**Five-finger servo robotic hand**

**Who needs it**
- Builders of small robot arms for schools and hobbyists. They want a right hand to bolt onto their own arm and sell with it.
- Pupils use it for gestures and light grasping, and should be able to see how a finger works.

**What it must do**
- Move each of the five digits on its own: count, point, make a V, make a fist, and close the thumb against at least one finger.
- Press with 0.6 N at each fingertip, and carry 500 g hung by a handle 15 to 20 mm thick. Both apply at 6 V, and grips last for minutes.
- Go from open to shut in half a second.
- Take a careless push of 5 N on an open fingertip, from any side, without damage.

**Limits**
- Mass: 210 g, which is what the arms can spare.
- Length: at most 200 mm from mounting face to longest fingertip.
- Palm: at most 60 mm deep, digits and leads aside.
- Use: indoors, dry, 10 to 35 °C.

**What it fits**
- Arm: a bracket for a standard servo's 25T hub, with four M3 screws on a 14 mm circle, driven from the arm's side. They reach 4 to 7 mm into the hand. The middle needs a 5 mm clear bore.
- Controller, outside the hand: one rail of 4.8 to 6 V with peaks of 5 A; position pulses of 0.5 to 2.5 ms every 20 ms; three-pin headers, 2.54 mm pitch.

**Service**
- The user replaces a broken finger part or a drive with hand tools.

**Business**
- 300 hands a year.
- Price to the arm builder: about 150 dollars. So few hands can't pay back much tooling.

The designer's answer:

**How many drives 210 g allows**

A hand with three joints in each digit has fifteen joints. A micro servo with horn and plug weighs about 14.1 g, so a servo at every joint takes 212 g, the whole mass budget, before there is any hand. One servo for each digit takes 71 g. Each digit must then fold all three joints from one input.

Tendons are the usual way, but a tendon only pulls, and its return spring works against the servo in every grip. I choose rigid links: the servo both shuts and opens the finger, and pupils can follow the motion. A push rod turns the first phalanx. A strut from a fixed cheek to the tail of the middle phalanx folds that one, and a link from the first phalanx to the heel of the fingertip folds the tip. While a long finger's knuckle turns 74°, its middle joint goes from 7° to 95° and its tip joint from −9° to 51°.

**What a grip asks of the servo**

Grips last for minutes, so steady torque counts. A fingertip moves at most 123 mm for each radian of its horn, so 0.6 N needs 0.6 × 123 = 74 N mm. The thumb moves 131 mm and needs 79. A 14 g metal-geared servo stalls at 275 N mm at 6 V, and I take a third of that, 92 N mm, as steady. A 9 g servo, at about 180 N mm, would bear only 60. I specify stall protection that cuts the current back after 2 s, because every grip holds the servo against a load.

Without load the servo turns at 660°/s, so a finger's 111° of horn travel takes 0.17 s.

**Where five servos go**

With shafts parallel to the knuckles the linkage would be flat, but four servos abreast need 4 × 29 = 116 mm, and the palm is about 92 wide. Two rows would fit, but the lower rods would have to run past the upper servos. So I stand the servos through the palm plate, shafts normal to it; they are 29 mm long that way, which 60 mm of depth allows. The finger servos have their outputs at the back, and the thumb's has its output in front. Horn and lever then turn in different planes, so each rod needs a ball end at both ends. The rods are 2 mm stainless wire, threaded, and turning the ends sets their length.

The fingers fan from −16° to 12.5°. The thumb's root axis lies in the palm's plane, 20° from upright, so one servo sweeps the thumb across the palm. A second thumb servo would give a better pinch for another 14 g, which I don't have.

**Flat plates, because of 300 a year**

The acrylic pieces come in fifteen shapes. Even at 2,000 dollars a mould, tooling is 30,000 dollars, or 100 dollars a hand in the first year, against a price of 150. Laser-cut sheet needs only drilling jigs. I use black cast acrylic, mostly 4.5 mm. Aluminium of that thickness would weigh 2.3 times as much. The four fingers share first phalanx, fingertip, cheeks and strut; only the little finger has its own middle phalanx and tip link.

Sheet varies in thickness, so I have it sorted to ±0.15 and cut the slots 4.8 wide. Struts and tip links are 1.2 mm aluminium 7075, laser-cut, with reamed eyes.

**Joints that can be tightened**

A screw drawn up on a plain acrylic joint would lock it. Each pivot therefore has a flanged aluminium bush: the screw clamps the bush to one plate, and the next plate turns on it with 0.04 mm of running play and nominally 0.3 of end play. Links turn on shoulder screws in the same way. The fingers' screws are tapped into the acrylic. The thumb's pivots have lock nuts and its link screws brass inserts; its strut carries more than the fingers' do, an estimated 37 N at stall.

The middle and tip joints are held from one side only. That keeps a finger narrow and its links in view, and it sets the sideways strength.

**A palm full of holes**

The servo windows weaken the palm plate just where the rods load it. I bond a 3 mm carrier to its front around the finger servos. Together they are 7.5 thick, and (7.5/4.5)³ makes them 4.6 times as stiff as the palm alone. Inside corners below the knuckles are rounded, or relieved where a square tab must fit.

The wrist is a 2 mm aluminium angle. A 5 N push on a fingertip 175 mm up gives 0.9 N m at the foot, and a bent corner carries that without a glued joint: I estimate 75 MPa in the angle, which bears 195. The upright lies on the palm's back, held by six screws over a height of 29 mm, and forks round the thumb's servo. The foot lies under the hand and carries four M3 clinch nuts, so the arm's screws go in from outside.

**Leads, assembly and repair**

No wire crosses a moving joint. The five leads gather on the little finger's side, are tied in front of a fork in the back cover, which takes a pull, and end in their plugs. The controller must provide a switch and a slow 3 A fuse.

Carrier, wrist plate and anchor cheek go on the palm first, then the servos. Each digit is built aside and screwed on, starting at the index. Leads and covers come last. A servo comes out alone once the covers are off and the ties cut. Fingers come off from the little one on, so a broken index costs the most work.

**Check against the brief**

- Separate digits and gestures: met. The thumb meets the ring finger's tip. It can't meet the index tip to tip, and the controller must not drive the shut thumb and these two fingers to their ends together.
- 0.6 N at the tips: 74 and 79 N mm against 92, before friction, which may take 14% at most. To be tested.
- 500 g by a handle: I estimate that the fingers hold 9 N on steady torque, but only 5 N in the worst direction of pull, against 4.9 needed. So thin a margin isn't proof; the levers must first be changed to hold more. To be tested. Smooth things gripped by the bare tips are limited to about 200 g.
- Half a second: 0.17 s without load; to be tested under load.
- 5 N push: I estimate that a finger bears about 7 N sideways and 8 N backward, but the bushes' flanges stay seated only up to 5 N sideways and must be widened. A push from the back puts up to 5 × 123 = 615 N mm (thumb 655) on a servo that stalls at 275; its maker must say whether the gears bear that. To be tested.
- Mass: missed. Frame 84, servos 71, first phalanges 32, middle phalanges 20, tips 20 and links 15 make about 242 g. The back cover and wrist plate are part of the excess, and I keep both. Before release the buyer must agree that the arms can carry 242 g, or the hand must lose 32 g and its strength be worked out again. The model still shows the hand at 242 g, without that saving.
- Length: met, about 180 mm of 200 even with the middle finger's joints in line.
- Palm depth: met, 53.8 mm of 60 over the cover screws' heads.
- Indoor use: the joints are open, which a dry room allows. The servos' heat in long grips at 35 °C is to be tested.
- Arm: met, four M3 nuts on the 14 mm circle round a 5 mm bore; they end 3.5 mm in, and screws have room to about 10, so 4 to 7 fits.
- Controller: met, five matching plugs, and 5 × 0.8 = 4 A of 5 with all servos stalled. The buyer has yet to confirm the switch, fuse and travel limits.
- Repair: met with a torque screwdriver (0.06 to 0.16 N m), small spanners, cutters, thread locker and new cable ties, in the order given above. The locker must be a kind that is safe on acrylic, because the usual anaerobic ones crack it.
- Price: not costed. Laser-cut sheet, shared finger parts and bought servos serve it, but parts and labour must still be priced.

The palm is the other weak spot. With four servos stalled at the very end of their stroke, I estimate up to 61 MPa at its inside corners, and acrylic bears about 70, but only briefly: repeated or lasting load cracks it far lower. So those corners need larger radii or a thicker carrier. The servos' protection brings that down to a third, but only after 2 s. No hand should be sold until a palm has taken repeated stalled fists, some held for minutes, without cracks or crazing.

design.py (build123d, millimetres) builds the pieces and their assembly, and ends with product, the parts list, where each made piece names the folder of its shop programs. Its other words: bodies: what moves as one, the first standing still; joins: how the copies of a body hold; joints: a tree, each at 0 in the pose drawn; flexible: thin and springy; stops: copies that meet at the end of a range; loops: pins that close a linkage; cables: drawn only; order: each copy with the way it comes from, and how far; show: about six seconds of the product at work; stands: false if it is held, hung or bolted down; mounted: what a wall, door or bench holds; part_of: the larger machine; carries: the load of its use; yearly: how many are made in a year; spec: the ratings, loads, sizes and flows of such a product; drives: what moves each axis; tools: tool points with their payload. Part 1 of 2:

FILE: design.py
"""Five-finger servo hand, right: laser-cut black acrylic, aluminium links, five micro servos."""
import math
from collections import defaultdict, namedtuple

from build123d import *


# ---------------------------------------------------------------- stock, fits and threads
SHEET = 4.5  # black cast acrylic
CARRIER_T = BACK_COVER_T = 3
THUMB_CHEEK_T = 8  # the thumb's root bearing
SHEET_TOLERANCE = 0.15  # cast sheet varies by more: it is bought sorted by thickness, and gauged before it is cut
LINK_T = 1.2  # aluminium
SHEET_PLAY = 2 * SHEET_TOLERANCE  # across a sheet, in a slot or on a bush
CUT_PLAY = 0.3  # between two cut edges
LINK_PLAY = 0.3  # of a link under its screw's head
SLOT = SHEET + SHEET_PLAY
RUN_FIT = 0.04  # taken off each bush and shoulder
LEAD_IN = 0.5
M2, M2_5, M3 = 2, 2.5, 3
CLEAR = {M2: 2.2, M2_5: 2.7, M3: 3.4}
CUT_CLEAR = {M2: 2.4, M2_5: 2.9}  # slots and cut holes for a screw
PITCH = {M2: 0.4, M2_5: 0.45, M3: 0.5}
PAN_HEAD = {M2: (4, 1.6), M2_5: (5, 2.1), M3: (5.6, 2.4)}  # ISO 7045: across, high
SQUARE_NUT = {M2: (4, 1.2)}  # DIN 562: across flats, high
LOCK_NUT = {M2: (4, 1.6, 3.6, 0.6), M2_5: (5, 2, 4.5, 0.75)}  # ISO 10511: across flats, high, and its collar likewise
COLLAR_HEAD, SCREW_COLLAR = (4.6, 2), (6.2, 0.6)  # pan head with collar M2.5: across, high
WASHER_D, WASHER_T = 5, 0.3  # ISO 7089 M2
PIVOT_WASHER_D, PIVOT_WASHER_T = 6, 0.5  # ISO 7089 M2.5
INSERT_D, INSERT_L = 3, 4  # brass heat-set insert M2
CLINCH_BODY, CLINCH_SHANK = (6.3, 1.5), (4.2, 0.9)  # self-clinching nut M3: across, high

# ---------------------------------------------------------------- pivots: a screw clamps a bush on one plate, and the next plate turns on the bush
# The fingers' screws are tapped into the acrylic; the thumb's pass through it to a washer and a lock nut
FLANGE_T, BUSH_BORE, PIVOT_CHAMFER = 0.5, 2.6, 0.2
Bush = namedtuple("Bush", "name hole flange span")
PIVOT_BUSH = Bush("Pivot bush", 5, 9.5, FLANGE_T + SLOT)
KNUCKLE_BUSH = Bush("Knuckle bush", 4, 7.5, 2 * (FLANGE_T + SHEET) + FLANGE_T + SHEET_PLAY)  # through first phalanx, shim and lug cheek
THUMB_BUSH = Bush("Thumb bush", KNUCKLE_BUSH.hole, PIVOT_BUSH.flange, FLANGE_T + THUMB_CHEEK_T + SHEET_PLAY)  # through the thumb's cheek
BUSHES = (PIVOT_BUSH, KNUCKLE_BUSH, THUMB_BUSH)
COLLAR_SCREWS = {"Pivot screw": 10, "Knuckle screw": 16, "Thumb pivot screw": 14, "Thumb knuckle screw": 18}  # lengths
SHIM_D, SHIM_BORE = 8, 4.1  # a thrust washer as thick as the flange
LAYER_GAP = FLANGE_T + SHEET_PLAY / 2
# A link turns on the shoulders of two screws, each seated on a washer; the thumb's four go into brass inserts
EYE_HOLE, EYE_CHAMFER = 3, 0.2
EYE_SPAN = LINK_T + LINK_PLAY
LINK_HEAD, LINK_THREAD = (4, 1.1), 5

# ---------------------------------------------------------------- a digit: x toward the back of the hand, y along it, z across it
# Underside of each layer, from the middle of the tab cheek.
CHEEK_Z = -SHEET / 2
FIRST_Z = CHEEK_Z - LAYER_GAP - SHEET  # first phalanx and fingertip
MIDDLE_Z = FIRST_Z - LAYER_GAP - SHEET  # lug cheek and middle phalanx
STRUT_Z = MIDDLE_Z - WASHER_T - LINK_PLAY / 2 - LINK_T
TIP_LINK_Z = FIRST_Z + SHEET + WASHER_T + LINK_PLAY / 2
LUG_OFFSET = MIDDLE_Z + SHEET / 2

# Outlines are corners (x, y, radius), counter-clockwise, about the piece's own pivot, or for a cheek about its digit's root.
KNUCKLE = (14, 4)
STRUT_ANCHOR = (-1, 7)
PALM_TOP = 10
STRUT_GAP = 4  # the palm's edge under the strut
LAP_Y = 1  # floor of the cross-lap between lug cheek and palm
FINGER_TABS, ANCHOR_TABS = (5.5, 4.5), (5, 3.5)  # from the cheek's screw, wide
# The push rods bend the palm below the knuckles, so its inside corners there are rounded or relieved
SLOT_R, STEP_R = 1.5, 2  # the lower tab's slot and the lap's inner corner; the step under the strut
RELIEF_R, RELIEF_IN = 0.6, 0.4  # where a square corner must fit, and its centre from both edges
LOW_TAB = 2.2  # the lower tab only clocks its cheek, and fits between the round corners; the upper one takes the thrust
NUT_DEPTH, NUT_POCKET, BOLT_DEPTH = 2.5, 2, 6.5  # T-slot, from the palm's face
LUG_CHEEK = [(-5.5, -9.5, 1.5), (0, -9.5, 0), (0, -7.5, 0), (8, -7.5, 3), (19, 1, 5), (19, 7.8, 4), (1, 10.8, 10), (-6.8, 10.8, 1.5), (-9.6, 0.5, 20)]
TAB_CHEEK = [(SHEET, -9, 0), (7.5, -9, 2), (18, 0, 5), (18, 8, 3.5), (SHEET, 9, 0)]

FINGER_TRAVEL, LITTLE_TRAVEL = (-20, 54.2), (-20, 49.7)  # of the knuckle: open, and shut with the tip on the cover
THUMB_TRAVEL = (-71, 6.5)  # shut, its tip lies over the ring finger's
THUMB_IN_FIST, FINGER_IN_PINCH = 3.9, 50.1  # the thumb's pad meets the shut ring finger's tip; index and ring finger meet the shut thumb
OVERTRAVEL = 2  # deg past open, where the heel of a first phalanx lands on the palm if its digit is pushed back
FINGER_HEEL, THUMB_HEEL = (-2.5, -6.5), (5.5, 9.5)  # along the palm, where it lands


def heel(knuckle, travel, landing):
    """Corners on the palm's face, as they lie in the first phalanx that lands there."""
    return [(*tuple((Vector(*at) - Vector(*knuckle)).rotate(Axis.Z, OVERTRAVEL - travel[0]))[:2], 1) for at in landing]


FIRST_L = 34.5
FIRST_LINK = (-7.5, 38)
FIRST_ROD = (10, -4.5)  # the lever that the push rod works
FIRST = [(-5.5, -4, 8), *heel(KNUCKLE, FINGER_TRAVEL, [(SHEET, y) for y in FINGER_HEEL]), (3, -8, 5), (15.3, -8.3, 4), (8, 12, 45), (8, 42, 6), (-12, 44, 4), (-11.5, 34.5, 5),
         (-4.7, 27, 12), (-4, 17.3, 0.5), (1.3, 14, 4.5), (1.3, 6.5, 4), (-5.5, 4, 3)]

# Middle phalanges: pivot to pivot, the strut's hole, and the hole of the stop screw, which only keeps the tip link from going over centre.
Middle = namedtuple("Middle", "name length strut stop corners")
LONG = Middle("Middle phalanx", 35.5, (2, -13), (-0.5, 25.5),
              [(-2, -17, 3.5), (6, -17, 3.5), (7, 0, 30), (5.3, 16, 60), (7.3, 42.5, 6.3), (-7.3, 42.5, 6.3), (-6.3, 18, 60), (-8, -1, 12)])
SHORT = Middle("Little middle phalanx", 26.5, (-1, -14.5), (-0.5, 16.5),
               [(-4.5, -18.5, 3.5), (3.5, -18.5, 3.5), (7, 0, 30), (5.5, 12, 40), (7, 32.5, 6), (-7, 32.5, 6), (-6.3, 13, 40), (-8, -1, 12)])
THUMB_MIDDLE = Middle("Thumb middle phalanx", 20.5, (-9.5, 2), (4.5, 11),
                      [(-6.5, -8, 4.5), (8.5, -8, 7), (7.5, 8, 20), (7.3, 27.5, 6.5), (-7.5, 27.5, 6.5), (-6.5, 7.5, 5), (-13.5, 5.5, 3), (-13.5, -1.5, 3), (-7, -2, 1)])

TIP_L, TIP_PAD, TIP_LINK = 31, 26, (4, -4.5)
TIP = [(-6.5, -3.5, 5), (8.3, -9.8, 3.3), (5.8, 4, 30), (3.8, 14, 40), (4.5, TIP_L, 4.3), (-4.8, TIP_L, 4.5), (-9.8, 13, 36)]
THUMB_TIP_LINK = (5.5, -5.5)
THUMB_TIP = [TIP[0], (9.9, -10.8, 3), (6.5, 4, 30), *TIP[3:]]

# Links: eye to eye along x, and the corners of the centre line between the eyes.
Link = namedtuple("Link", "name length width bends")
STRUT = Link("Finger strut", 30.5, 4.6, [(5, 9.5, 4), (15, -7, 5.5)])
THUMB_STRUT = Link("Thumb strut", 41, 5.2, [(0, -9.5, 8), (16.5, -9, 8.5), (23, 8.7, 8), (40.5, 8.2, 8)])
LONG_LINK = Link("Tip link", 28, 4.6, [(14, -7.5, 26)])
SHORT_LINK = Link("Short tip link", 18, 4.6, [(9, -5, 15)])
STRAIGHT_LINK = Link("Thumb tip link", 13.5, 4.6, [])
LINKS = (STRUT, THUMB_STRUT, LONG_LINK, SHORT_LINK, STRAIGHT_LINK)

THUMB_TILT, THUMB_ANCHOR = 20, (6, -10)
# The knuckle lies under the strut's bow. Its short lever keeps the thumb's force nearly even over the closing half of the stroke.
THUMB_KNUCKLE = (0, 15)
THUMB_L, THUMB_ROD = 23.5, (-8, 3.7)
THUMB_LINK = (-4.5, 27.3)  # the tip folds only a little, so that it reaches the fingers
THUMB_FIRST = [(-8, -9.3, 8), (8, -9.3, 7), *heel(THUMB_KNUCKLE, THUMB_TRAVEL, [(x, 0) for x in THUMB_HEEL]), (6, 13, 8), (6.3, 30, 6), (-8, 31.3, 4.5), (-8.5, 20, 6), (-6.3, 14, 5), (-12.2, 3.7, 5)]
THUMB_CHEEK = [(-9.5, 0, 0), (9.5, 0, 0), (9.5, 8.5, 4), (0, 23, 4.4), (-9.5, 8.5, 4)]
THUMB_TAB, THUMB_BOLT, THUMB_TAP = 3.5, 5.5, 10  # its foot: a tab between two tapped holes, and their depth
ANCHOR_CHEEK = [(-9.5, -SHEET, 0), (-9.5, -15, 7), (11.5, -15, 5), (9.5, -SHEET, 0)]

# ---------------------------------------------------------------- micro servo, 14 g, metal gears, 23 x 12.2 x 29
SERVO_L, SERVO_W, SERVO_AXIS = 23, 12.2, 6.1
SERVO_UP, SERVO_DOWN, SERVO_SEAMS = 6.8, 15.2, (3.6, -10.2)  # from the ears' underside
EARS_L, EAR_T, EAR_PITCH = 32.2, 2.5, 28
COLLAR_D, COLLAR_H, GEAR_COVER_D = 11.6, 4, 5.6
SPLINE_D, SPLINE_H, SPLINE_TEETH, TOOTH = 4.8, 3, 21, 0.3
WIRE, LEAD_Z = 1.1, -12.4
STALL_NM, SERVO_SPEED = 0.275, 660  # at 6 V, the speed without load
RATED_NM = round(STALL_NM / 3, 3)  # borne steadily
TIP_NEWTONS, HOLDS_KG = 0.6, 0.5  # at each fingertip, and by a handle in the shut hand
CROOK = (-6.5, -8)  # where that handle lies on a middle phalanx, from the tip joint
SERVO_MID = SERVO_AXIS - SERVO_L / 2
SPLINE_TOP = SERVO_UP + COLLAR_H + SPLINE_H
EAR_X = (SERVO_MID - EAR_PITCH / 2, SERVO_MID + EAR_PITCH / 2)
WINDOW, WINDOW_R = (SERVO_L + 0.5, SERVO_W + 0.5), 0.8  # mates with the micro servo case
LEAD_NOTCH = (1.4, 5)  # the lead passes through it, folded against the case's end
HORN_HUB, HORN_TOP, HORN_T, HORN_END, HORN_GAP = 7.2, 15, 2.5, 5, 0.5
CRANK, THUMB_HORN_REACH = 8, 11  # plain arms
HORN_SPARE = 1.2  # the thumb's horn is trimmed through the spare hole at its end

# ---------------------------------------------------------------- push rods
BALL_D, BALL_W, BALL_NECK, BALL_BORE = 4.8, 4.5, 3, 2.1
END_EYE, END_W, END_L, END_SHANK, END_THREAD = 6.6, 2.4, 11.5, 3.2, 7.5
ROD_L, ROD_THREAD, ROD_CHAMFER = 24, 8, 0.2

# ---------------------------------------------------------------- the five digits
# root, fan: the tab cheek on the palm. curl: the knuckle as drawn; travel: open to shut. servo: x, z and lean of its output. rod: ball to ball.
Digit = namedtuple("Digit", "name root fan curl travel middle link servo rod")
FAN, FAN_STEP = -16, 9.5
RANGE_PLAY = 0.3  # deg that a coupled joint may go beyond its travel on the play of its bushes
FINGERS = [
    Digit("index", (37.5, 62), FAN, -4, FINGER_TRAVEL, LONG, LONG_LINK, (23, 32, 26), 36),
    Digit("middle", (17.3, 75.3), FAN + FAN_STEP, 17, FINGER_TRAVEL, LONG, LONG_LINK, (9.3, 42.5, 0), 36.5),
    Digit("ring", (-5.5, 71.8), FAN + 2 * FAN_STEP, 23, FINGER_TRAVEL, LONG, LONG_LINK, (-5, 38, 0), 36.5),
    Digit("little", (-25, 62.5), FAN + 3 * FAN_STEP, 35, LITTLE_TRAVEL, SHORT, SHORT_LINK, (-26.5, 30.3, 0), 34.5),
]
THUMB = Digit("thumb", (37.4, 15), -90 - THUMB_TILT, -70, THUMB_TRAVEL, THUMB_MIDDLE, STRAIGHT_LINK, (2, 17.5, 100), 33)
INDEX, MIDDLE, RING, LITTLE = FINGERS
DIGITS = [*FINGERS, THUMB]
# A finger's knuckle turns 74 deg for 111 at its horn (little finger 70 for 102, thumb 77 for 77); no rod comes within 29 deg of its horn's dead centre.
# Middle joints fold from 7 to 95 deg (little finger 23 to 94, thumb 35 to 77), and tip joints from -9 to 51 (-5 to 40, 14 to 26).
# A tip moves at most 123 mm for a radian of its horn (thumb 131): before friction, its rated force asks 74 (79) of the 92 N mm that a servo bears steadily.
# A stalled servo presses with 2 N or more at an open tip, 6.5 N at a shut finger's and 5.2 N at the shut thumb's, until its protection cuts in.
# A strut then carries at most 29 N (thumb 37), a tip link 28 (17) and a middle joint 310 N mm (260), which is 20 MPa (17) at the edge of its bore.
# Sideways, where no joint gives way, the flanges stay seated up to 5 N at a fingertip, and the single plates bear about 7 N.

# ---------------------------------------------------------------- palm, carrier, covers and wrist (x and z of the hand)
PALM_SIDES = [(-35, 46, 2), (-35, 23, 3), (-26.5, 12.5, 4), (-23, 9.5, 2), (-20, 0.8, 4), (22.5, 0.8, 3), (25, 1.8, 3), (45.5, 1.8, 4), (51, 28, 4), (41, 33, 4), (38.7, 47, 4)]
STEP_OUT, STEP_IN = 6, -15.8  # each knuckle's stretch of the top edge
# The carrier is bonded to the palm's front, so that the two bend as one plate across the servo windows.
CARRIER = [(-35, 23, 3), (-29.5, 17.5, 2), (-11.5, 13.5, 3), (-9, 25.5, 2), (27, 20.5, 2), (31.5, 30, 3), (39, 33, 3), (38.6, 46, 3), (34.5, 52.5, 2), (20.5, 56.5, 1.5),
           (15, 66, 2), (3, 66, 3), (-2.5, 63, 4), (-16.5, 59, 3), (-20, 54.5, 2), (-29.5, 53, 1), (-30, 49.5, 1), (-35, 48, 2)]
COVER_MID, COVER_HALF, POST_HALF, POST_Z = 3.5, 32, 18.7, 52.5
POSTS = [(COVER_MID - POST_HALF, POST_Z), (COVER_MID + POST_HALF, POST_Z), (-16, 18.8)]
COVER_ARCH = [(-8.5, 37, 11), (12, 37, 11), (21.5, 27.5, 8)]
COVER_TOP = [(COVER_MID + 11, 61, 7), (COVER_MID, 54, 9), (COVER_MID - 11, 61, 7), (COVER_MID - COVER_HALF, 50.5, 1)]
COVER = [(COVER_MID - COVER_HALF, 34, 20), (-23.5, 14, 5), (-11.5, 14, 5), *COVER_ARCH, (COVER_MID + COVER_HALF, 40, 1.5), (COVER_MID + COVER_HALF, 50.5, 1), *COVER_TOP]
BACK_EAR = [(COVER_MID - COVER_HALF, 22, 3), (-39.5, 22, 1.5), (-39.5, 11.2, 1.5)]  # forks round the leads
BACK_COVER = [*BACK_EAR, (-12, 11.2, 5), *COVER_ARCH, (33, 32, 6), (37, 37.5, 1.5), (34, 52, 1.5), (24, 56.5, 5), (-17, 56.5, 5), COVER_TOP[-1]]
VENTS, VENT_R = [((-18.5, 35.8), 13, 24), ((3.5, 46.5), 26, 13), ((25, 40.3), 11, 14)], 2.5  # over the finger servos: middle, wide, high
FRONT_POST, BACK_POST, POST_AF = 12, 22, 5.5
SLIM_POST_AF = 4.5  # the two upper back standoffs: the middle finger's rod passes one, however its hexagon stands
STUD_L, STUD_IN = 20, 6  # and how far it goes into the front standoff
COVER_SCREW_L = 10  # nylon in nylon: the 5.5 of thread is stronger than the screw's core
FRONT, BACK = -CARRIER_T - FRONT_POST, SHEET + BACK_POST  # inner faces of the covers
# The wrist plate is an aluminium angle. Its upright lies on the palm's back and forks round the thumb's servo; its foot lies under the hand
WRIST_T, WRIST_R = 2, 2  # sheet, and the inside of its bend
WRIST_BEND = WRIST_T + WRIST_R  # where upright and foot become flat, from their outer faces
WRIST_LEFT, WRIST_RIGHT = -19.5, 27
WRIST_Z, WRIST_BOLT = 5.3, 10
WRIST_TOP_BOLT = (-15.7, 34)  # through palm and carrier, behind the cover
WRIST_SLOTS = [(-15.5, 3.2), (-3.5, 4), (3.5, 4)]
WRIST_CENTRE, WRIST_PCD, WRIST_BORE = (COVER_MID, 18), 14, 5  # mates with any bracket for a standard servo's 25T hub: 4 x M3 on PCD 14, screwed from the arm's side
WRIST_ARM = [(-11.5, 26.9, 3), (-15.1, 26.9, 1.5), (-15.1, 30.1, 1.5), (-11.7, 31.5, 1), (-11.7, 38, 3.5), (WRIST_LEFT, 38, 3.5)]  # between two servos, notched for the lead tie
WRIST_UPRIGHT = [(WRIST_LEFT, WRIST_BEND, 0), (WRIST_RIGHT, WRIST_BEND, 0), (WRIST_RIGHT, 7, 2), (33.7, 11, 3), (36.5, 18.8, 3), (15, 18.8, 0), (0, 21, 0), *WRIST_ARM]
WRIST_FOOT = [(WRIST_LEFT, SHEET + WRIST_BEND, 0), (WRIST_RIGHT, SHEET + WRIST_BEND, 0), (WRIST_RIGHT, 13, 2),
              *[(WRIST_CENTRE[0] + side * 7.5, WRIST_CENTRE[1] + 9.6, 4.6) for side in (1, -1)], (WRIST_LEFT, 13, 2)]
# Six screws clamp it to the palm over a height of 29: its own three, the thumb servo's two and the inner one of the thumb's cheek.
# The rated load, with the arm level, gives 6 MPa in the palm and 45 in the angle; a knock of 10 N on an open fingertip gives 25 and 150, where they bear 70 and 195.

# ---------------------------------------------------------------- leads: flat three-core, gathered on the little finger's side
LEAD_BEND, LEAD_PITCH = 5, 1.2
LOOM_X, LOOM_Z, LOOM_UNDER = -32.3, 16.6, 12.6  # where they pass the palm's edge
LOOM_RISE = (2, 12)  # where the little finger's lead comes up beside the others
LEAD_TIE, TIE_HOLE, TIE_SPAN = (-13.5, 26), 3.2, 5  # through two holes, it holds three leads down on the carrier, away from the thumb's crank


def tied(layer, y):
    """Corners of a lead that lies in that layer under the tie, and goes on at y beside the lower standoff."""
    (x, z), low = LEAD_TIE, -CARRIER_T - WIRE / 2 - layer * LEAD_PITCH
    return [(x + 2.5, low, z), (x - 3.3, low, z), (-24.8, y, LOOM_Z)]


# Servo, straight out of its case, corners, height at the palm's edge. Three cross the cover's arch.
LEADS = [
    (THUMB, 4.5, [(-12.5, -LEAD_Z, LOOM_UNDER), (-19.5, -LEAD_Z, LOOM_UNDER), (-25, -LEAD_Z, LOOM_Z)], LOOM_Z),
    (INDEX, 5.5, [(11.5, -7.6, 21.2), (6.5, -7.3, 26), (1, -4.9, 26.4), (-7, -4.9, 26.4), *tied(0, -4.8)], LOOM_Z),
    (MIDDLE, 4.5, [(1, -7.6, 26.4), (-7, -6.1, 26.4), *tied(1, -6)], LOOM_Z),
    (RING, 4, tied(2, -7.2), LOOM_Z),
    (LITTLE, 3.5, [(LITTLE.servo[0], -8.8, LOOM_UNDER)], LOOM_UNDER),
]
LOOM_MID = LOOM_X - (len(LEADS) - 1) * LEAD_PITCH / 2
BUNDLE, FORK_PLAY = (6.2, 3.6), 0.6  # the five leads side by side
TWIST = (41, 57)  # behind the hand
TIE_W, TIE_T, TIE_HEAD = 2.5, 1, (5, 4.7, 3.6)
TIE_Y = BACK - TIE_HEAD[1] / 2  # a pull on the leads draws the tie against the back cover's fork
PLUG, PLUG_PITCH, PLUG_ENTRY = (7.8, 14, 2.6), 2.54, 3  # mates with a 1 x 3 pin header, 2.54 pitch
PLUG_X, PLUG_Y, PLUG_STEP = -20, 71, 8.5


# ================================================================ geometry of the linkage
def turned(point, angle):
    return Vector(*point).rotate(Axis.Z, angle)


def heading(vector):
    return math.degrees(math.atan2(vector.Y, vector.X))


def lever_angle(pivot, lever, anchor, length):
    """How far a lever is turned about its pivot when a link of that length joins it to the anchor."""
    to_anchor, arm = anchor - pivot, math.hypot(*lever)
    spread = math.degrees(math.acos((to_anchor.length ** 2 + arm ** 2 - length ** 2) / (2 * to_anchor.length * arm)))
    side = -1 if lever[0] < -abs(lever[1]) else 1  # the thumb's strut pulls on the palm side; the others push on the back
    return (heading(to_anchor) + side * spread - heading(Vector(*lever)) + 120) % 360 - 120


def tip_hole(digit):
    return THUMB_TIP_LINK if digit is THUMB else TIP_LINK


def digit_frame(digit):
    """Fingers rise from the palm's edge; the thumb stands out of its face."""
    across = Vector(1, 0, 0).rotate(Axis.Y, -digit.fan)
    return Plane((digit.root[0], 0, digit.root[1]), x_dir=(0, 1, 0), z_dir=across).location * Rot(0, 0, 90 if digit is THUMB else 0)


def servo_frame(digit):
    """Finger servos drop into the palm from the back, the thumb's from the front."""
    x, z, lean = digit.servo
    y, output = (0, -1) if digit is THUMB else (SHEET, 1)
    return Plane((x, y, z), x_dir=Vector(0, 0, -1).rotate(Axis.Y, lean), z_dir=(0, output, 0)).location


Pose = namedtuple("Pose", "first middle tip strut link horn lever_ball horn_ball angles")


def pose(digit, curl):
    """Where each moving link lies when the knuckle stands at curl."""
    knuckle, anchor, length, rod_hole, link_hole, strut = (
        (THUMB_KNUCKLE, THUMB_ANCHOR, THUMB_L, THUMB_ROD, THUMB_LINK, THUMB_STRUT) if digit is THUMB else (KNUCKLE, STRUT_ANCHOR, FIRST_L, FIRST_ROD, FIRST_LINK, STRUT))
    knuckle, anchor = Vector(*knuckle), Vector(*anchor)
    second = knuckle + turned((0, length), curl)
    middle = lever_angle(second, digit.middle.strut, anchor, strut.length)
    third, link_start = second + turned((0, digit.middle.length), middle), knuckle + turned(link_hole, curl)
    tip = lever_angle(third, tip_hole(digit), link_start, digit.link.length)
    strut_angle = heading(second + turned(digit.middle.strut, middle) - anchor)
    link_angle = heading(third + turned(tip_hole(digit), tip) - link_start)
    frame, servo = digit_frame(digit), servo_frame(digit)
    places = [frame * Pos(at) * Rot(0, 0, angle) for at, angle in ((knuckle, curl), (second, middle), (third, tip), (anchor, strut_angle), (link_start, link_angle))]
    lever_ball = places[0] * Pos(*rod_hole, FIRST_Z + SHEET + WASHER_T + BALL_W / 2)
    reach = (servo.inverse() * lever_ball).position - Vector(0, 0, HORN_TOP + BALL_W / 2)
    horn = heading(reach) % 360 + math.degrees(math.acos((reach.length ** 2 + CRANK ** 2 - digit.rod ** 2) / (2 * CRANK * math.hypot(reach.X, reach.Y))))
    horn_place = servo * Rot(0, 0, horn)
    angles = {"servo": horn, "knuckle": curl, "middle joint": middle - curl, "tip joint": tip - middle, "strut pin": strut_angle, "link pin": link_angle - curl}
    return Pose(*places, horn_place, lever_ball, horn_place * Pos(CRANK, 0, HORN_TOP + BALL_W / 2), angles)


def servo_turn(digit, curl):
    """How far the horn turns from where it is drawn, to bring the knuckle to curl."""
    return round(pose(digit, curl).angles["servo"] - pose(digit, digit.curl).angles["servo"], 1)


def on_palm(digit):
    """A digit's frame in the palm's sketch: x across the digit, y along the row of its tabs."""
    return Pos(*digit.root) * Rot(0, 0, digit.fan)


def servo_on_palm(digit):
    x, z, lean = digit.servo
    return Pos(x, z) * Rot(0, 0, -90 - lean)


def flat(place):
    return round(place.position.X, 3), round(place.position.Y, 3)


CHEEK_FEET = [*((on_palm(f), FINGER_TABS) for f in FINGERS), (on_palm(THUMB) * Pos(LUG_OFFSET, 0), ANCHOR_TABS)]
THUMB_SEAT = on_palm(THUMB) * Pos(CHEEK_Z + THUMB_CHEEK_T / 2, 0)
THUMB_FEET = [flat(THUMB_SEAT * Pos(0, side * THUMB_BOLT)) for side in (-1, 1)]  # inner, outer
WRIST_BOLTS = [(-WRIST_BOLT, WRIST_Z), (WRIST_BOLT, WRIST_Z), WRIST_TOP_BOLT]
WRIST_NUTS = [flat(Pos(*WRIST_CENTRE) * p) for p in PolarLocations(WRIST_PCD / 2, 4, 45)]
TIE_HOLES = [(LEAD_TIE[0], LEAD_TIE[1] + side * TIE_SPAN / 2) for side in (-1, 1)]

# Holes of the flat pieces: (cut, drill, ream or tap; diameter; places). Tapped holes stand at the thread's major diameter.
HOLES = {
    "Palm plate": [("cut", CLEAR[M3], POSTS), ("cut", TIE_HOLE, TIE_HOLES), ("drill", CLEAR[M2], [flat(foot) for foot, _ in CHEEK_FEET]), ("drill", CLEAR[M2_5], [*WRIST_BOLTS, *THUMB_FEET])],
    "Servo carrier": [("cut", CLEAR[M3], POSTS), ("cut", TIE_HOLE, TIE_HOLES), ("cut", CUT_CLEAR[M2_5], [WRIST_TOP_BOLT])],
    "Cover": [("cut", CLEAR[M3], POSTS)],
    "Back cover": [("cut", CLEAR[M3], POSTS)],
    "Lug cheek": [("ream", KNUCKLE_BUSH.hole, [KNUCKLE]), ("tap", M2, [STRUT_ANCHOR])],
    "Tab cheek": [("tap", M2_5, [KNUCKLE])],
    "Thumb cheek": [("ream", THUMB_BUSH.hole, [THUMB_KNUCKLE])],
    "Anchor cheek": [("drill", INSERT_D, [THUMB_ANCHOR])],
    "First phalanx": [("ream", KNUCKLE_BUSH.hole, [(0, 0)]), ("drill", CLEAR[M2], [FIRST_ROD]), ("tap", M2_5, [(0, FIRST_L)]), ("tap", M2, [FIRST_LINK])],
    "Thumb first phalanx": [("drill", CLEAR[M2], [THUMB_ROD]), ("drill", BUSH_BORE, [(0, 0), (0, THUMB_L)]), ("drill", INSERT_D, [THUMB_LINK])],
    "Fingertip": [("tap", M2_5, [(0, 0)]), ("tap", M2, [TIP_LINK])],
    "Thumb fingertip": [("drill", BUSH_BORE, [(0, 0)]), ("drill", INSERT_D, [THUMB_TIP_LINK])],
    **{m.name: [("ream", PIVOT_BUSH.hole, [(0, 0), (0, m.length)]), ("drill", CLEAR[M2], [m.stop]), ("drill", INSERT_D, [m.strut]) if m is THUMB_MIDDLE else ("tap", M2, [m.strut])]
       for m in (LONG, SHORT, THUMB_MIDDLE)},
    **{k.name: [("ream", EYE_HOLE, [(0, 0), (k.length, 0)])] for k in LINKS},
}
# A reamed hole is chamfered where its bush or shoulder goes in: on top, or in these pieces underneath.
MOUTH = {EYE_HOLE: EYE_CHAMFER, **{bush.hole: PIVOT_CHAMFER for bush in BUSHES}}
ENTERED_BELOW = ("Thumb cheek", STRUT.name, THUMB_STRUT.name)


# ================================================================ sketches
def outline(corners):
    with BuildSketch() as sketch:
        with BuildLine():
            FilletPolyline(*[c[:2] for c in corners], radius=[c[2] for c in corners], close=True)
        make_face()
    return sketch.sketch


def tab(width, length=SHEET):
    """A tab that passes through a plate toward -y, with a lead-in."""
    with BuildSketch() as sketch:
        Rectangle(width, length, align=(Align.CENTER, Align.MAX))
        chamfer(sketch.vertices().group_by(Axis.Y)[0], LEAD_IN)
    return sketch.sketch


def t_slot(thread):
    """Room for a bolt and its nut, running along +y from the face that the plate stands on."""
    with BuildSketch() as sketch:
        Rectangle(CUT_CLEAR[thread], BOLT_DEPTH, align=(Align.CENTER, Align.MIN))
        with Locations((0, NUT_DEPTH)):
            Rectangle(SQUARE_NUT[thread][0] + CUT_PLAY, NUT_POCKET, align=(Align.CENTER, Align.MIN))
    return sketch.sketch


def cheek_sketch(corners, foot, tabs, low_tab=None):
    """A cheek with two tabs and a T-slot at its foot."""
    out, width = tabs
    with BuildSketch() as sketch:
        add(outline(corners))
        with Locations(foot * Pos(-out, 0)):
            add(tab(width))
        with Locations(foot * Pos(out, 0)):
            add(tab(low_tab or width))
        with Locations(foot):
            add(t_slot(M2), mode=Mode.SUBTRACT)
    return sketch.sketch


def link_sketch(link):
    with BuildSketch() as sketch:
        if link.bends:
            with BuildLine():
                FilletPolyline((0, 0), *[b[:2] for b in link.bends], (link.length, 0), radius=[b[2] for b in link.bends])
                offset(amount=link.width / 2)
            make_face()
        else:
            SlotCenterPoint((link.length / 2, 0), (link.length, 0), link.width)
    return sketch.sketch


def wrist_upright():
    """The upright of the wrist plate, without its tapped holes."""
    with BuildSketch() as sketch:
        add(outline(WRIST_UPRIGHT))
        with Locations(servo_on_palm(THUMB)):
            add(servo_window(), mode=Mode.SUBTRACT)
        for across, places in ((CLEAR[M3], POSTS[-1:]), (TIE_HOLE, TIE_HOLES[:1]), (CUT_CLEAR[M2_5], THUMB_FEET[:1])):
            with Locations(*places):
                Circle(across / 2, mode=Mode.SUBTRACT)
    return sketch.sketch


def wrist_foot():
    """Its foot, without the holes for the nuts."""
    with BuildSketch() as sketch:
        add(outline(WRIST_FOOT))
        with Locations(WRIST_CENTRE):
            Circle(WRIST_BORE / 2, mode=Mode.SUBTRACT)
    return sketch.sketch


def servo_window():
    """A window for the case, with a keyhole for each ear's screw and a notch for the lead."""
    with BuildSketch() as sketch:
        with Locations((SERVO_MID, 0)):
            RectangleRounded(*WINDOW, WINDOW_R)
            SlotCenterToCenter(EAR_PITCH, CUT_CLEAR[M2])
        with Locations((SERVO_AXIS, 0)):
            Rectangle(2 * LEAD_NOTCH[0], LEAD_NOTCH[1])
    return sketch.sketch


def servo_windows(digits):
    with BuildSketch() as sketch:
        with Locations(*map(servo_on_palm, digits)):
            add(servo_window())
        middle, ring = MIDDLE.servo, RING.servo  # these two lie too close for a web
        with Locations(((middle[0] + ring[0]) / 2, (middle[1] + ring[1]) / 2 - SERVO_MID)):
            Rectangle(middle[0] - ring[0], WINDOW[0] - (middle[1] - ring[1]))
    return sketch.sketch


def drilled_plate(name, sketch, thickness=SHEET):
    with BuildPart() as plate:
        extrude(sketch, amount=thickness, dir=(0, 0, 1))
        for kind, diameter, places in HOLES[name]:
            with Locations(*places):
                Hole(diameter / 2)
            if kind == "ream":
                chamfer(plate.edges(Select.LAST).filter_by(GeomType.CIRCLE).group_by(Axis.Z)[0 if name in ENTERED_BELOW else -1], MOUTH[diameter])
    return plate.part


# ================================================================ made pieces
def make_palm_plate():
    step = [(STEP_OUT, PALM_TOP), (LUG_OFFSET, PALM_TOP), (LUG_OFFSET, STRUT_GAP), (STEP_IN, STRUT_GAP)]
    rising, falling = (3, 0, 0, STEP_R), (0, 0, 0, 1)  # the corner that stands free is rounded, and the foot of each rise
    top = [(*flat(on_palm(f) * Pos(at)), radius) for f, radii in zip(FINGERS, (rising, rising, falling, falling)) for at, radius in zip(step, radii)]
    shoulder = (*flat(on_palm(LITTLE) * Pos(STEP_IN, -PALM_TOP)), 2)
    with BuildSketch() as sketch:
        add(outline([*PALM_SIDES, *top, shoulder]))
        add(servo_windows(DIGITS), mode=Mode.SUBTRACT)
        with Locations(*[on_palm(f) * Pos(LUG_OFFSET, LAP_Y) for f in FINGERS]):  # cross-laps
            Rectangle(SLOT, PALM_TOP, align=(Align.CENTER, Align.MIN), mode=Mode.SUBTRACT)
            with Locations((SLOT / 2 - SLOT_R, 0)):
                Circle(SLOT_R, mode=Mode.SUBTRACT)
            with Locations((RELIEF_IN - SLOT / 2, RELIEF_IN)):
                Circle(RELIEF_R, mode=Mode.SUBTRACT)
        for foot, (out, width) in CHEEK_FEET[:-1]:  # the fingers' tab cheeks
            with Locations(foot * Pos(0, -out)):
                RectangleRounded(SLOT, width + CUT_PLAY, SLOT_R, mode=Mode.SUBTRACT)
            with Locations(foot * Pos(0, out)):
                Rectangle(SLOT, width + CUT_PLAY, mode=Mode.SUBTRACT)
                with Locations(*[(side * (SLOT / 2 - RELIEF_IN), RELIEF_IN - (width + CUT_PLAY) / 2) for side in (-1, 1)]):
                    Circle(RELIEF_R, mode=Mode.SUBTRACT)
        foot, (out, width) = CHEEK_FEET[-1]  # the thumb's anchor cheek
        with Locations(foot * Pos(0, -out), foot * Pos(0, out)):
            Rectangle(SLOT, width + CUT_PLAY, mode=Mode.SUBTRACT)
        with Locations(THUMB_SEAT):
            Rectangle(THUMB_CHEEK_T + SHEET_PLAY, THUMB_TAB + CUT_PLAY, mode=Mode.SUBTRACT)
        for x, width in WRIST_SLOTS:
            with Locations((x, WRIST_Z)):
                RectangleRounded(width, SHEET, WINDOW_R, mode=Mode.SUBTRACT)
    return drilled_plate("Palm plate", sketch.sketch)


def make_servo_carrier():
    with BuildSketch() as sketch:
        add(outline(CARRIER))
        add(servo_windows(FINGERS), mode=Mode.SUBTRACT)
    return drilled_plate("Servo carrier", sketch.sketch, CARRIER_T)


def make_cover():
    return drilled_plate("Cover", outline(COVER))


def make_back_cover():
    with BuildSketch() as sketch:
        add(outline(BACK_COVER))
        with Locations((LOOM_MID + (BUNDLE[0] + FORK_PLAY) / 2, LOOM_Z)):
            RectangleRounded(2 * BUNDLE[0], BUNDLE[1] + FORK_PLAY, 1, align=(Align.MAX, Align.CENTER), mode=Mode.SUBTRACT)
        for middle, *size in VENTS:
            with Locations(middle):
                RectangleRounded(*size, VENT_R, mode=Mode.SUBTRACT)
    return drilled_plate("Back cover", sketch.sketch, BACK_COVER_T)


def make_wrist_plate():
    back = Plane.XZ.offset(-SHEET - WRIST_T)
    with BuildPart() as angle:
        extrude(wrist_foot(), amount=WRIST_T, dir=(0, 0, 1))
        with BuildSketch(Plane.YZ.offset(WRIST_LEFT)):
            with Locations((SHEET + WRIST_BEND, WRIST_BEND)):
                Circle(WRIST_BEND)
                Circle(WRIST_R, mode=Mode.SUBTRACT)
                Rectangle(WRIST_BEND, WRIST_BEND, align=Align.MAX, mode=Mode.INTERSECT)
        extrude(amount=WRIST_RIGHT - WRIST_LEFT)
        with BuildSketch(back):
            add(wrist_upright())
        extrude(amount=WRIST_T)
        with Locations(*[back * Pos(*at, WRIST_T) for at in WRIST_BOLTS]):
            Hole(M2_5 / 2, WRIST_T)
        with Locations(*[(*at, WRIST_T) for at in WRIST_NUTS]):
            Hole(CLINCH_SHANK[0] / 2, WRIST_T)
    return angle.part


def make_lug_cheek():
    """Located by the knuckle's bush, the floor of its lap and the palm's back; all of the lap's play lies in front."""
    with BuildSketch() as sketch:
        add(outline(LUG_CHEEK))
        with Locations((SHEET, LAP_Y)):
            Rectangle(SLOT, 2 * PALM_TOP, align=(Align.MAX, Align.MAX), mode=Mode.SUBTRACT)
        chamfer([v for v in sketch.vertices() if SHEET - SLOT - LEAD_IN < v.X < SHEET + LEAD_IN and v.Y < 0], LEAD_IN)
    return drilled_plate("Lug cheek", sketch.sketch)


TAB_FOOT, ANCHOR_FOOT = Pos(SHEET, 0) * Rot(0, 0, -90), Pos(0, -SHEET) * Rot(0, 0, 180)
THUMB_BOLTS = [Pos(side * THUMB_BOLT, 0, THUMB_CHEEK_T / 2) * Rot(90, 0, 0) for side in (-1, 1)]


def make_tab_cheek():
    return drilled_plate("Tab cheek", cheek_sketch(TAB_CHEEK, TAB_FOOT, FINGER_TABS, LOW_TAB))


def make_thumb_cheek():
    with BuildSketch() as sketch:
        add(outline(THUMB_CHEEK))
        add(tab(THUMB_TAB))
    with BuildPart() as cheek:
        add(drilled_plate("Thumb cheek", sketch.sketch, THUMB_CHEEK_T))
        with Locations(*THUMB_BOLTS):
            Hole(M2_5 / 2, THUMB_TAP)
    return cheek.part


def make_anchor_cheek():
    return drilled_plate("Anchor cheek", cheek_sketch(ANCHOR_CHEEK, ANCHOR_FOOT, ANCHOR_TABS))


def make_first_phalanx():
    return drilled_plate("First phalanx", outline(FIRST))


def make_thumb_first_phalanx():
    return drilled_plate("Thumb first phalanx", outline(THUMB_FIRST))


def make_middle_phalanx():
    return drilled_plate(LONG.name, outline(LONG.corners))


def make_little_middle_phalanx():
    return drilled_plate(SHORT.name, outline(SHORT.corners))


def make_thumb_middle_phalanx():
    return drilled_plate(THUMB_MIDDLE.name, outline(THUMB_MIDDLE.corners))


def make_fingertip():
    return drilled_plate("Fingertip", outline(TIP))


def make_thumb_fingertip():
    return drilled_plate("Thumb fingertip", outline(THUMB_TIP))


def make_finger_strut():
    return drilled_plate(STRUT.name, link_sketch(STRUT), LINK_T)


def make_thumb_strut():
    return drilled_plate(THUMB_STRUT.name, link_sketch(THUMB_STRUT), LINK_T)


def make_tip_link():
    return drilled_plate(LONG_LINK.name, link_sketch(LONG_LINK), LINK_T)


def make_short_tip_link():
    return drilled_plate(SHORT_LINK.name, link_sketch(SHORT_LINK), LINK_T)


def make_thumb_tip_link():
    return drilled_plate(STRAIGHT_LINK.name, link_sketch(STRAIGHT_LINK), LINK_T)


def flanged_bush(size):
    bore, flange, sleeve = BUSH_BORE / 2, size.flange / 2, (size.hole - RUN_FIT) / 2
    with BuildPart() as bush:
        with BuildSketch(Plane.XZ):
            Polygon((bore, 0), (flange, 0), (flange, FLANGE_T), (sleeve, FLANGE_T), (sleeve, size.span), (bore, size.span), align=None)
        revolve(axis=Axis.Z)
        chamfer(bush.faces().sort_by(Axis.Z)[-1].outer_wire().edges(), PIVOT_CHAMFER)
    return bush.part


def make_pivot_bush():
    return flanged_bush(PIVOT_BUSH)


def make_knuckle_bush():
    return flanged_bush(KNUCKLE_BUSH)


def make_thumb_bush():
    return flanged_bush(THUMB_BUSH)


def make_push_rod():
    with BuildPart() as rod:
        Cylinder(M2 / 2, ROD_L)
        chamfer(rod.edges().filter_by(GeomType.CIRCLE), ROD_CHAMFER)
    return rod.part


# ================================================================ bought pieces
STANDING = (Align.CENTER, Align.CENTER, Align.MIN)
HANGING = (Align.CENTER, Align.CENTER, Align.MAX)


def make_screw(thread, length, head=None):
    across, high = head or PAN_HEAD[thread]
    with BuildPart() as screw:
        Cylinder(across / 2, high, align=STANDING)
        fillet(screw.edges().sort_by(Axis.Z)[-1], 0.55 * high)
        Cylinder(thread / 2, length, align=HANGING)
        chamfer(screw.edges().sort_by(Axis.Z)[0], 0.12 * thread)
        with Locations((0, 0, high)):
            for angle in (0, 90):
                Box(0.55 * across, 0.13 * across, 0.55 * high, rotation=(0, 0, angle), align=HANGING, mode=Mode.SUBTRACT)
    return screw.part


def make_collar_screw(length):
    with BuildPart() as screw:
        add(make_screw(M2_5, length, COLLAR_HEAD))
        Cylinder(SCREW_COLLAR[0] / 2, SCREW_COLLAR[1], align=STANDING)
    return screw.part


def make_shoulder_screw():
    with BuildPart() as screw:
        add(make_screw(M2, EYE_SPAN + LINK_THREAD, LINK_HEAD))
        Cylinder((EYE_HOLE - RUN_FIT) / 2, EYE_SPAN, align=HANGING)
    return screw.part


def make_washer(across, bore, thickness):
    with BuildPart() as washer:
        Cylinder(across / 2, thickness, align=STANDING)
        Hole(bore / 2)
    return washer.part


def make_square_nut(thread):
    flats, high = SQUARE_NUT[thread]
    with BuildPart() as nut:
        Box(flats, flats, high, align=STANDING)
        Hole(thread / 2)
    return nut.part


def make_lock_nut(thread):
    flats, high, collar, collar_high = LOCK_NUT[thread]
    with BuildPart() as nut:
        with BuildSketch():
            RegularPolygon(flats / 2, 6, major_radius=False)
        extrude(amount=high)
        with Locations((0, 0, high)):
            Cylinder(collar / 2, collar_high, align=STANDING)
        Hole(thread / 2)
    return nut.part


def make_insert():
    with BuildPart() as insert:
        Cylinder(INSERT_D / 2, INSERT_L, align=HANGING)
        Hole(M2 / 2)
    return insert.part


def make_clinch_nut():
    with BuildPart() as nut:
        Cylinder(CLINCH_BODY[0] / 2, CLINCH_BODY[1], align=STANDING)
        Cylinder(CLINCH_SHANK[0] / 2, CLINCH_SHANK[1], align=HANGING)
        Hole(M3 / 2)
    return nut.part


def make_standoff(length, flats=POST_AF):
    with BuildPart() as standoff:
        with BuildSketch():
            RegularPolygon(flats / 2, 6, major_radius=False)
        extrude(amount=length)
        Hole(M3 / 2)
    return standoff.part


def make_stud():
    with BuildPart() as stud:
        Cylinder(M3 / 2, STUD_L, align=HANGING)
        chamfer(stud.edges().filter_by(GeomType.CIRCLE), 0.12 * M3)
    return stud.part


def make_servo_case():
    with BuildPart() as case:
        with BuildSketch(Plane.XY.offset(-SERVO_DOWN)):
            with Locations((SERVO_MID, 0)):
                RectangleRounded(SERVO_L, SERVO_W, 0.6)
        extrude(amount=SERVO_DOWN + SERVO_UP)
        for z in SERVO_SEAMS:  # between lid, middle and floor
            with BuildSketch(Plane.XY.offset(z)):
                with Locations((SERVO_MID, 0)):
                    Rectangle(SERVO_L + 1, SERVO_W + 1)
                    Rectangle(SERVO_L - 0.5, SERVO_W - 0.5, mode=Mode.SUBTRACT)
            extrude(amount=0.25, mode=Mode.SUBTRACT)
        with BuildSketch():
            with Locations((SERVO_MID, 0)):
                RectangleRounded(EARS_L, SERVO_W, 1)
            with Locations(*[(x, 0) for x in EAR_X]):
                Circle(CLEAR[M2] / 2, mode=Mode.SUBTRACT)
        extrude(amount=EAR_T)
        with BuildSketch(Plane.XY.offset(SERVO_UP)):
            Circle(COLLAR_D / 2)
            with Locations((-COLLAR_D / 2 - 0.8, 0)):
                Circle(GEAR_COVER_D / 2)
        extrude(amount=COLLAR_H)
        with Locations((0, 0, SERVO_UP + COLLAR_H)):
            Hole(SPLINE_D / 2 + 0.05, 2)
        with Locations((-COLLAR_D, 0, SERVO_UP)):  # over the first gear's pin
            Hole(0.8, 0.5)
        with Locations((SERVO_AXIS, 0, LEAD_Z)):  # where the lead comes out
            Box(3, 3 * WIRE + 0.6, WIRE + 0.6, mode=Mode.SUBTRACT)
        with Locations((SERVO_MID, 0, -SERVO_DOWN)):  # the four case screws, flush in their wells
            with GridLocations(SERVO_L - 3.6, SERVO_W - 3.6, 2, 2):
                Cylinder(1.1, 0.8, align=STANDING, mode=Mode.SUBTRACT)
                Cylinder(0.9, 0.8, align=STANDING)
                for angle in (0, 90):
                    Box(1.2, 0.3, 0.5, rotation=(0, 0, angle), align=STANDING, mode=Mode.SUBTRACT)
    return case.part


def make_servo_output():
    with BuildPart() as output:
        with Locations((0, 0, SPLINE_TOP)):
            Cylinder(SPLINE_D / 2, SPLINE_H + 2, align=HANGING)
            with PolarLocations(SPLINE_D / 2, SPLINE_TEETH):
                Box(2 * TOOTH, TOOTH, SPLINE_H - HORN_GAP, align=HANGING, mode=Mode.SUBTRACT)
            Hole(M2 / 2, SPLINE_H + 1)
    return output.part


def make_servo_horn(reach):
    socket = SPLINE_H - HORN_GAP
    with BuildPart() as horn:
        with Locations((0, 0, SPLINE_TOP - socket)):
            Cylinder(HORN_HUB / 2, HORN_TOP - SPLINE_TOP + socket, align=STANDING)
        with BuildSketch(Plane.XY.offset(HORN_TOP - HORN_T)):
            Polygon((0, 0.3 - HORN_HUB / 2), (reach, -HORN_END / 2), (reach, HORN_END / 2), (0, HORN_HUB / 2 - 0.3), align=None)
            with Locations((reach, 0)):
                Circle(HORN_END / 2)
        extrude(amount=HORN_T)
        with BuildSketch(Plane.XY.offset(SPLINE_TOP)):  # the splined socket
            Circle(SPLINE_D / 2)
            with PolarLocations(SPLINE_D / 2, SPLINE_TEETH):
                Rectangle(1.6 * TOOTH, TOOTH, mode=Mode.SUBTRACT)
        extrude(amount=-socket, mode=Mode.SUBTRACT)
        Hole(CLEAR[M2] / 2)
        with Locations((CRANK, 0)):
            Hole(M2 / 2)
        if reach > CRANK:
            with Locations((reach + HORN_END / 2 - HORN_SPARE / 4, 0)):
                Hole(HORN_SPARE / 2)
    return horn.part


def make_rod_end():
    with BuildPart() as end:
        with BuildSketch():
            Polygon((END_EYE / 2 - 0.7, 0), (END_L, 0), (END_L, END_SHANK / 2), (END_EYE / 2 + 1.2, END_SHANK / 2), (END_EYE / 2 - 0.7, END_W / 2 - 0.1), align=None)
        revolve(axis=Axis.X)
        Cylinder(END_EYE / 2, END_W)
        Sphere(BALL_D / 2 + 0.03, mode=Mode.SUBTRACT)
        with Locations(Plane.YZ.offset(END_L)):
            Hole(M2 / 2, END_THREAD)
    return end.part


def make_rod_end_ball():
    with BuildPart() as ball:
        Sphere(BALL_D / 2)
        Box(BALL_D, BALL_D, BALL_W - 1, mode=Mode.INTERSECT)
        Cylinder(BALL_NECK / 2, BALL_W)
        Hole(BALL_BORE / 2)
    return ball.part

def make_plug():
    width, length, high = PLUG
    with BuildPart() as plug:
        Box(width, length, high, align=(Align.CENTER, Align.MIN, Align.MIN))
        chamfer(plug.edges().filter_by(Axis.Y).group_by(Axis.Z)[-1], 0.5)  # the key
        for y, size, depth in ((0, 1.6, PLUG_ENTRY), (length, 1, 6)):
            with Locations(*[(k * PLUG_PITCH, y, high / 2) for k in (-1, 0, 1)]):
                Box(size, 2 * depth, size, mode=Mode.SUBTRACT)
    return plug.part


def make_cable_tie():
    with BuildPart() as tie:
        with Locations((-(BUNDLE[0] + TIE_T) / 2, 0, -BUNDLE[1] / 2)):
            Box(*TIE_HEAD, align=HANGING)
            fillet(tie.edges().filter_by(Axis.Z), TIE_T)
            Box(2 * TIE_T, TIE_W + 0.6, TIE_HEAD[2], align=HANGING, mode=Mode.SUBTRACT)  # the ratchet's slot
            Box(TIE_T, TIE_W, TIE_HEAD[2], align=HANGING)  # the tail, cut flush
        with BuildSketch(Plane.XZ):
            RectangleRounded(BUNDLE[0] + 2 * TIE_T, BUNDLE[1] + 2 * TIE_T, WIRE / 2 + TIE_T)
            RectangleRounded(*BUNDLE, WIRE / 2, mode=Mode.SUBTRACT)
        extrude(amount=TIE_W / 2, both=True)
    return tie.part


def make_lead_tie():
    """Through wrist plate, palm and carrier, round three leads; its head lies behind them."""
    inside = (WRIST_T + SHEET + CARRIER_T + WIRE + 2 * LEAD_PITCH, TIE_SPAN - TIE_T)
    with BuildPart() as tie:
        with Locations((0, TIE_HEAD[2] / 2, TIE_SPAN / 2)):
            Box(TIE_HEAD[1], TIE_HEAD[2], TIE_HEAD[0])
            fillet(tie.edges().filter_by(Axis.Y), TIE_T)
        with BuildSketch(Plane.YZ):
            with Locations((-inside[0] / 2, 0)):
                RectangleRounded(inside[0] + 2 * TIE_T, inside[1] + 2 * TIE_T, TIE_T)
                Rectangle(*inside, mode=Mode.SUBTRACT)
        extrude(amount=TIE_W / 2, both=True)
    return tie.part


# ================================================================ where each copy goes, what it moves with, and when it is fitted
FLIP = Rot(180, 0, 0)
PLACES, BODIES = defaultdict(list), defaultdict(list, frame=[])
ORDER, JOINTS, LOOPS, DRIVES, TOOLS, CABLES, PRESSED, STOPS = [], [], [], [], [], [], [], []


def xyz(vector):
    return [round(v, 4) for v in vector]


def axis_of(place, local=(0, 0, 1)):
    return xyz((place * Pos(*local)).position - place.position)


def copy(piece, body, place):
    PLACES[piece].append(place)
    BODIES[body].append(f"{piece}-{len(PLACES[piece])}")
    return BODIES[body][-1]


def fit(steps, piece, body, place, way=(0, 0, 1), travel=25):
    """One copy, brought in from that way in its own frame."""
    steps.append({"put": [copy(piece, body, place)], "from": axis_of(place, way), "travel": travel})
    return steps[-1]["put"][0]


def join_group(steps, name, group, way, travel):
    steps += [{"group": name, "steps": group}, {"put": ["@" + name], "from": way, "travel": travel}]


def facing_front(y):
    """A plate's place with its back face at y."""
    return Plane.XZ.offset(-y).location


def fit_plate(steps, piece, body, place, way=(0, 0, 1), travel=25, inserts=(), insert="Insert"):
    """A plate; its inserts are pressed in before it is fitted."""
    if not inserts:
        return fit(steps, piece, body, place, way, travel)
    group = []
    plate = fit(group, piece, body, place)
    PRESSED.extend([fit(group, insert, body, seat, travel=10), plate, "press"] for seat in inserts)
    join_group(steps, f"{piece.lower()} with inserts", group, axis_of(place, way), travel)
    return plate


def hang_link(steps, link, body, place, way, seats):
    """A link laid on two washers, on the faces of two bodies, with a shoulder screw through each eye."""
    for owner, seat in seats:
        fit(steps, "Washer", owner, seat, travel=10)
    fit(steps, link.name, body, place, way, 10)
    for owner, seat in seats:
        fit(steps, "Link screw", owner, seat * Pos(0, 0, WASHER_T + EYE_SPAN))


def nut_on_pivot(steps, body, bush):
    """Washer and lock nut on the far side of the plate that a bush is clamped to."""
    face = bush * Pos(0, 0, -SHEET) * FLIP
    fit(steps, "Pivot washer", body, face, travel=10)
    fit(steps, "Pivot nut", body, face * Pos(0, 0, PIVOT_WASHER_T), travel=10)


def nut_seat(foot):
    """The nut in the T-slot at this foot, in the middle of the sheet."""
    return foot * Pos(0, NUT_DEPTH, SHEET / 2) * Rot(-90, 0, 0) * Rot(0, 0, 90)


def bolt_seat(foot):
    return foot * Pos(0, -SHEET, SHEET / 2) * Rot(90, 0, 0)


def bolt_on_cheek(piece, place, foot, inserts=()):
    """The cheek's tabs go into the palm; the nut is then held in its T-slot from the side while the screw is driven."""
    fit_plate(ORDER, piece, "frame", place, axis_of(foot, (0, 1, 0)), 40, inserts)
    fit(ORDER, "Cheek nut", "frame", nut_seat(place * foot), (1, 0, 0), 10)
    fit(ORDER, "Cheek screw", "frame", bolt_seat(place * foot))


def build_digit(digit):
    thumb, n, at, frame = digit is THUMB, digit.name, pose(digit, digit.curl), digit_frame(digit)
    first, middle, tip, strut, link, horn, rod = (f"{n} {part}" for part in ("first phalanx", "middle phalanx", "tip", "strut", "tip link", "horn", "rod"))
    strut_link, first_link = (THUMB_STRUT, THUMB_LINK) if thumb else (STRUT, FIRST_LINK)
    steps = []

    # The three phalanges, the stop and the tip link.
    link_start, link_end = at.first * Pos(*first_link, FIRST_Z + SHEET), at.tip * Pos(*tip_hole(digit), FIRST_Z + SHEET)
    strut_end = at.middle * Pos(*digit.middle.strut, MIDDLE_Z) * FLIP
    crook = fit_plate(steps, digit.middle.name, middle, at.middle * Pos(0, 0, MIDDLE_Z), inserts=[strut_end] if thumb else ())
    fit(steps, "Stop screw", middle, at.middle * Pos(*digit.middle.stop, MIDDLE_Z) * FLIP)
    fit(steps, "Lock nut", middle, at.middle * Pos(*digit.middle.stop, MIDDLE_Z + SHEET), travel=10)
    for piece, body, place, pivot, pin in (("First phalanx", first, at.first, at.middle, link_start), ("Fingertip", tip, at.tip, at.tip, link_end)):
        bush = pivot * Pos(0, 0, FIRST_Z) * FLIP
        fit(steps, PIVOT_BUSH.name, body, bush, (0, 0, -1), 10)
        fingertip = fit_plate(steps, f"Thumb {piece.lower()}" if thumb else piece, body, place * Pos(0, 0, FIRST_Z), inserts=[pin] if thumb else ())
        fit(steps, "Thumb pivot screw" if thumb else "Pivot screw", body, bush * Pos(0, 0, PIVOT_BUSH.span))
        if thumb:
            nut_on_pivot(steps, body, bush)
    hang_link(steps, digit.link, link, at.link * Pos(0, 0, TIP_LINK_Z), (0, 0, 1), [(first, link_start), (tip, link_end)])

    # The push rod's length is set by turning its ball ends; one is then bolted to the lever of the first phalanx.
    along, rod_steps = (at.lever_ball.position - at.horn_ball.position).normalized(), []
    fit(rod_steps, "Push rod", rod, Plane(at.horn_ball.position + along * digit.rod / 2, z_dir=along).location)
    for body, ball, inward in ((horn, at.horn_ball, along), (first, at.lever_ball, -along)):
        bore = Vector(*axis_of(ball))
        eye = Plane(ball.position, x_dir=inward, z_dir=bore - inward * bore.dot(inward)).location
        rod_steps.append({"put": [copy("Rod end", rod, eye), copy("Rod end ball", body, ball)], "from": xyz(-inward), "travel": 15})
    fit(steps, "Lever screw", first, at.lever_ball * Pos(0, 0, -BALL_W / 2 - WASHER_T - SHEET) * FLIP)
    fit(steps, "Washer", first, at.lever_ball * Pos(0, 0, -BALL_W / 2 - WASHER_T), travel=10)
    join_group(steps, rod, rod_steps, axis_of(frame), 20)
    fit(steps, "Lock nut", first, at.lever_ball * Pos(0, 0, BALL_W / 2), travel=10)

    # Onto the palm.
    strut_seats = [("frame", at.strut * Pos(0, 0, MIDDLE_Z) * FLIP), (middle, strut_end)]
    cheek = frame * Pos(0, 0, CHEEK_Z)
    if thumb:
        bush, cheek_steps = at.first * Pos(0, 0, FIRST_Z + SHEET), []
        fit(cheek_steps, "Thumb cheek", "frame", cheek)
        fit(cheek_steps, THUMB_BUSH.name, first, bush, (0, 0, -1), 15)
        join_group(steps, "thumb cheek", cheek_steps, axis_of(frame), 20)
        fit(steps, "Thumb knuckle screw", first, bush * Pos(0, 0, THUMB_BUSH.span))
        nut_on_pivot(steps, first, bush)
        join_group(ORDER, n, steps, axis_of(frame, (0, 1, 0)), 40)
        for bolt, screw, grip in zip(THUMB_BOLTS, ("Inner cheek screw", "Thumb cheek screw"), (SHEET + WRIST_T, SHEET)):
            fit(ORDER, screw, "frame", cheek * bolt * Pos(0, 0, grip))
        hang_link(ORDER, strut_link, strut, at.strut * Pos(0, 0, STRUT_Z), (0, 0, -1), strut_seats)
    else:  # the screw clamps only the bush: phalanx and lug cheek find their places along it
        bush = frame * Pos(*KNUCKLE, CHEEK_Z) * FLIP
        bolt_on_cheek("Tab cheek", cheek, TAB_FOOT)
        fit(steps, KNUCKLE_BUSH.name, "frame", bush, (0, 0, -1), 15)
        fit(steps, "Knuckle shim", "frame", frame * Pos(*KNUCKLE, MIDDLE_Z + SHEET), (0, 0, -1), 10)
        fit(steps, "Lug cheek", "frame", frame * Pos(0, 0, MIDDLE_Z), (0, 0, -1))
        hang_link(steps, strut_link, strut, at.strut * Pos(0, 0, STRUT_Z), (0, 0, -1), strut_seats)
        join_group(ORDER, n, steps, axis_of(frame, (0, 1, 0)), 70)
        fit(ORDER, "Knuckle screw", "frame", bush * Pos(0, 0, KNUCKLE_BUSH.span))
    fit(ORDER, "Crank screw", horn, at.horn_ball * Pos(0, 0, BALL_W / 2))

    # One driven axis; the rod, the strut and the tip link close three loops behind it.
    sweep = [pose(digit, curl).angles for curl in (*range(digit.travel[0], int(digit.travel[1]), 3), digit.travel[1])]
    opened, shut = (servo_turn(digit, curl) for curl in digit.travel)
    for joint, on, moves, place, z in (("servo", "frame", horn, at.horn, HORN_TOP), ("knuckle", "frame", first, at.first, FIRST_Z), ("middle joint", first, middle, at.middle, FIRST_Z),
                                       ("tip joint", middle, tip, at.tip, FIRST_Z), ("strut pin", "frame", strut, at.strut, STRUT_Z), ("link pin", first, link, at.link, TIP_LINK_Z)):
        JOINTS.append({"name": f"{n} {joint}", "type": "hinge", "on": on, "moves": moves, "at": xyz((place * Pos(0, 0, z)).position), "axis": axis_of(place)})
        if joint == "servo":
            JOINTS[-1]["range"] = sorted((opened, shut))
        else:  # as far as the servo takes it, to the next whole degree
            turns = [math.remainder(angles[joint] - at.angles[joint], 360) for angles in sweep]
            JOINTS[-1]["range"] = [math.floor(min(turns) - RANGE_PLAY), math.ceil(max(turns) + RANGE_PLAY)]
    JOINTS.append({"name": f"{n} rod ball", "type": "ball", "on": horn, "moves": rod, "at": xyz(at.horn_ball.position), "axis": axis_of(at.horn_ball)})
    LOOPS.extend([{"between": [rod, first], "type": "ball", "at": xyz(at.lever_ball.position)},
                  {"between": [strut, middle], "at": xyz(strut_end.position), "axis": axis_of(frame)},
                  {"between": [link, tip], "at": xyz(link_end.position), "axis": axis_of(frame)}])
    if thumb:
        TOOLS.append({"on": fingertip, "at": xyz((at.tip * Pos(0, TIP_PAD, FIRST_Z + SHEET / 2)).position), "payload_kg": round(TIP_NEWTONS / 9.81, 2)})
    else:
        TOOLS.append({"on": crook, "at": xyz((at.middle * Pos(CROOK[0], digit.middle.length + CROOK[1], LUG_OFFSET)).position), "payload_kg": HOLDS_KG / len(FINGERS)})
        STOPS.append({"joint": f"{n} servo", "at": shut, "between": [fingertip, "Cover-1"]})
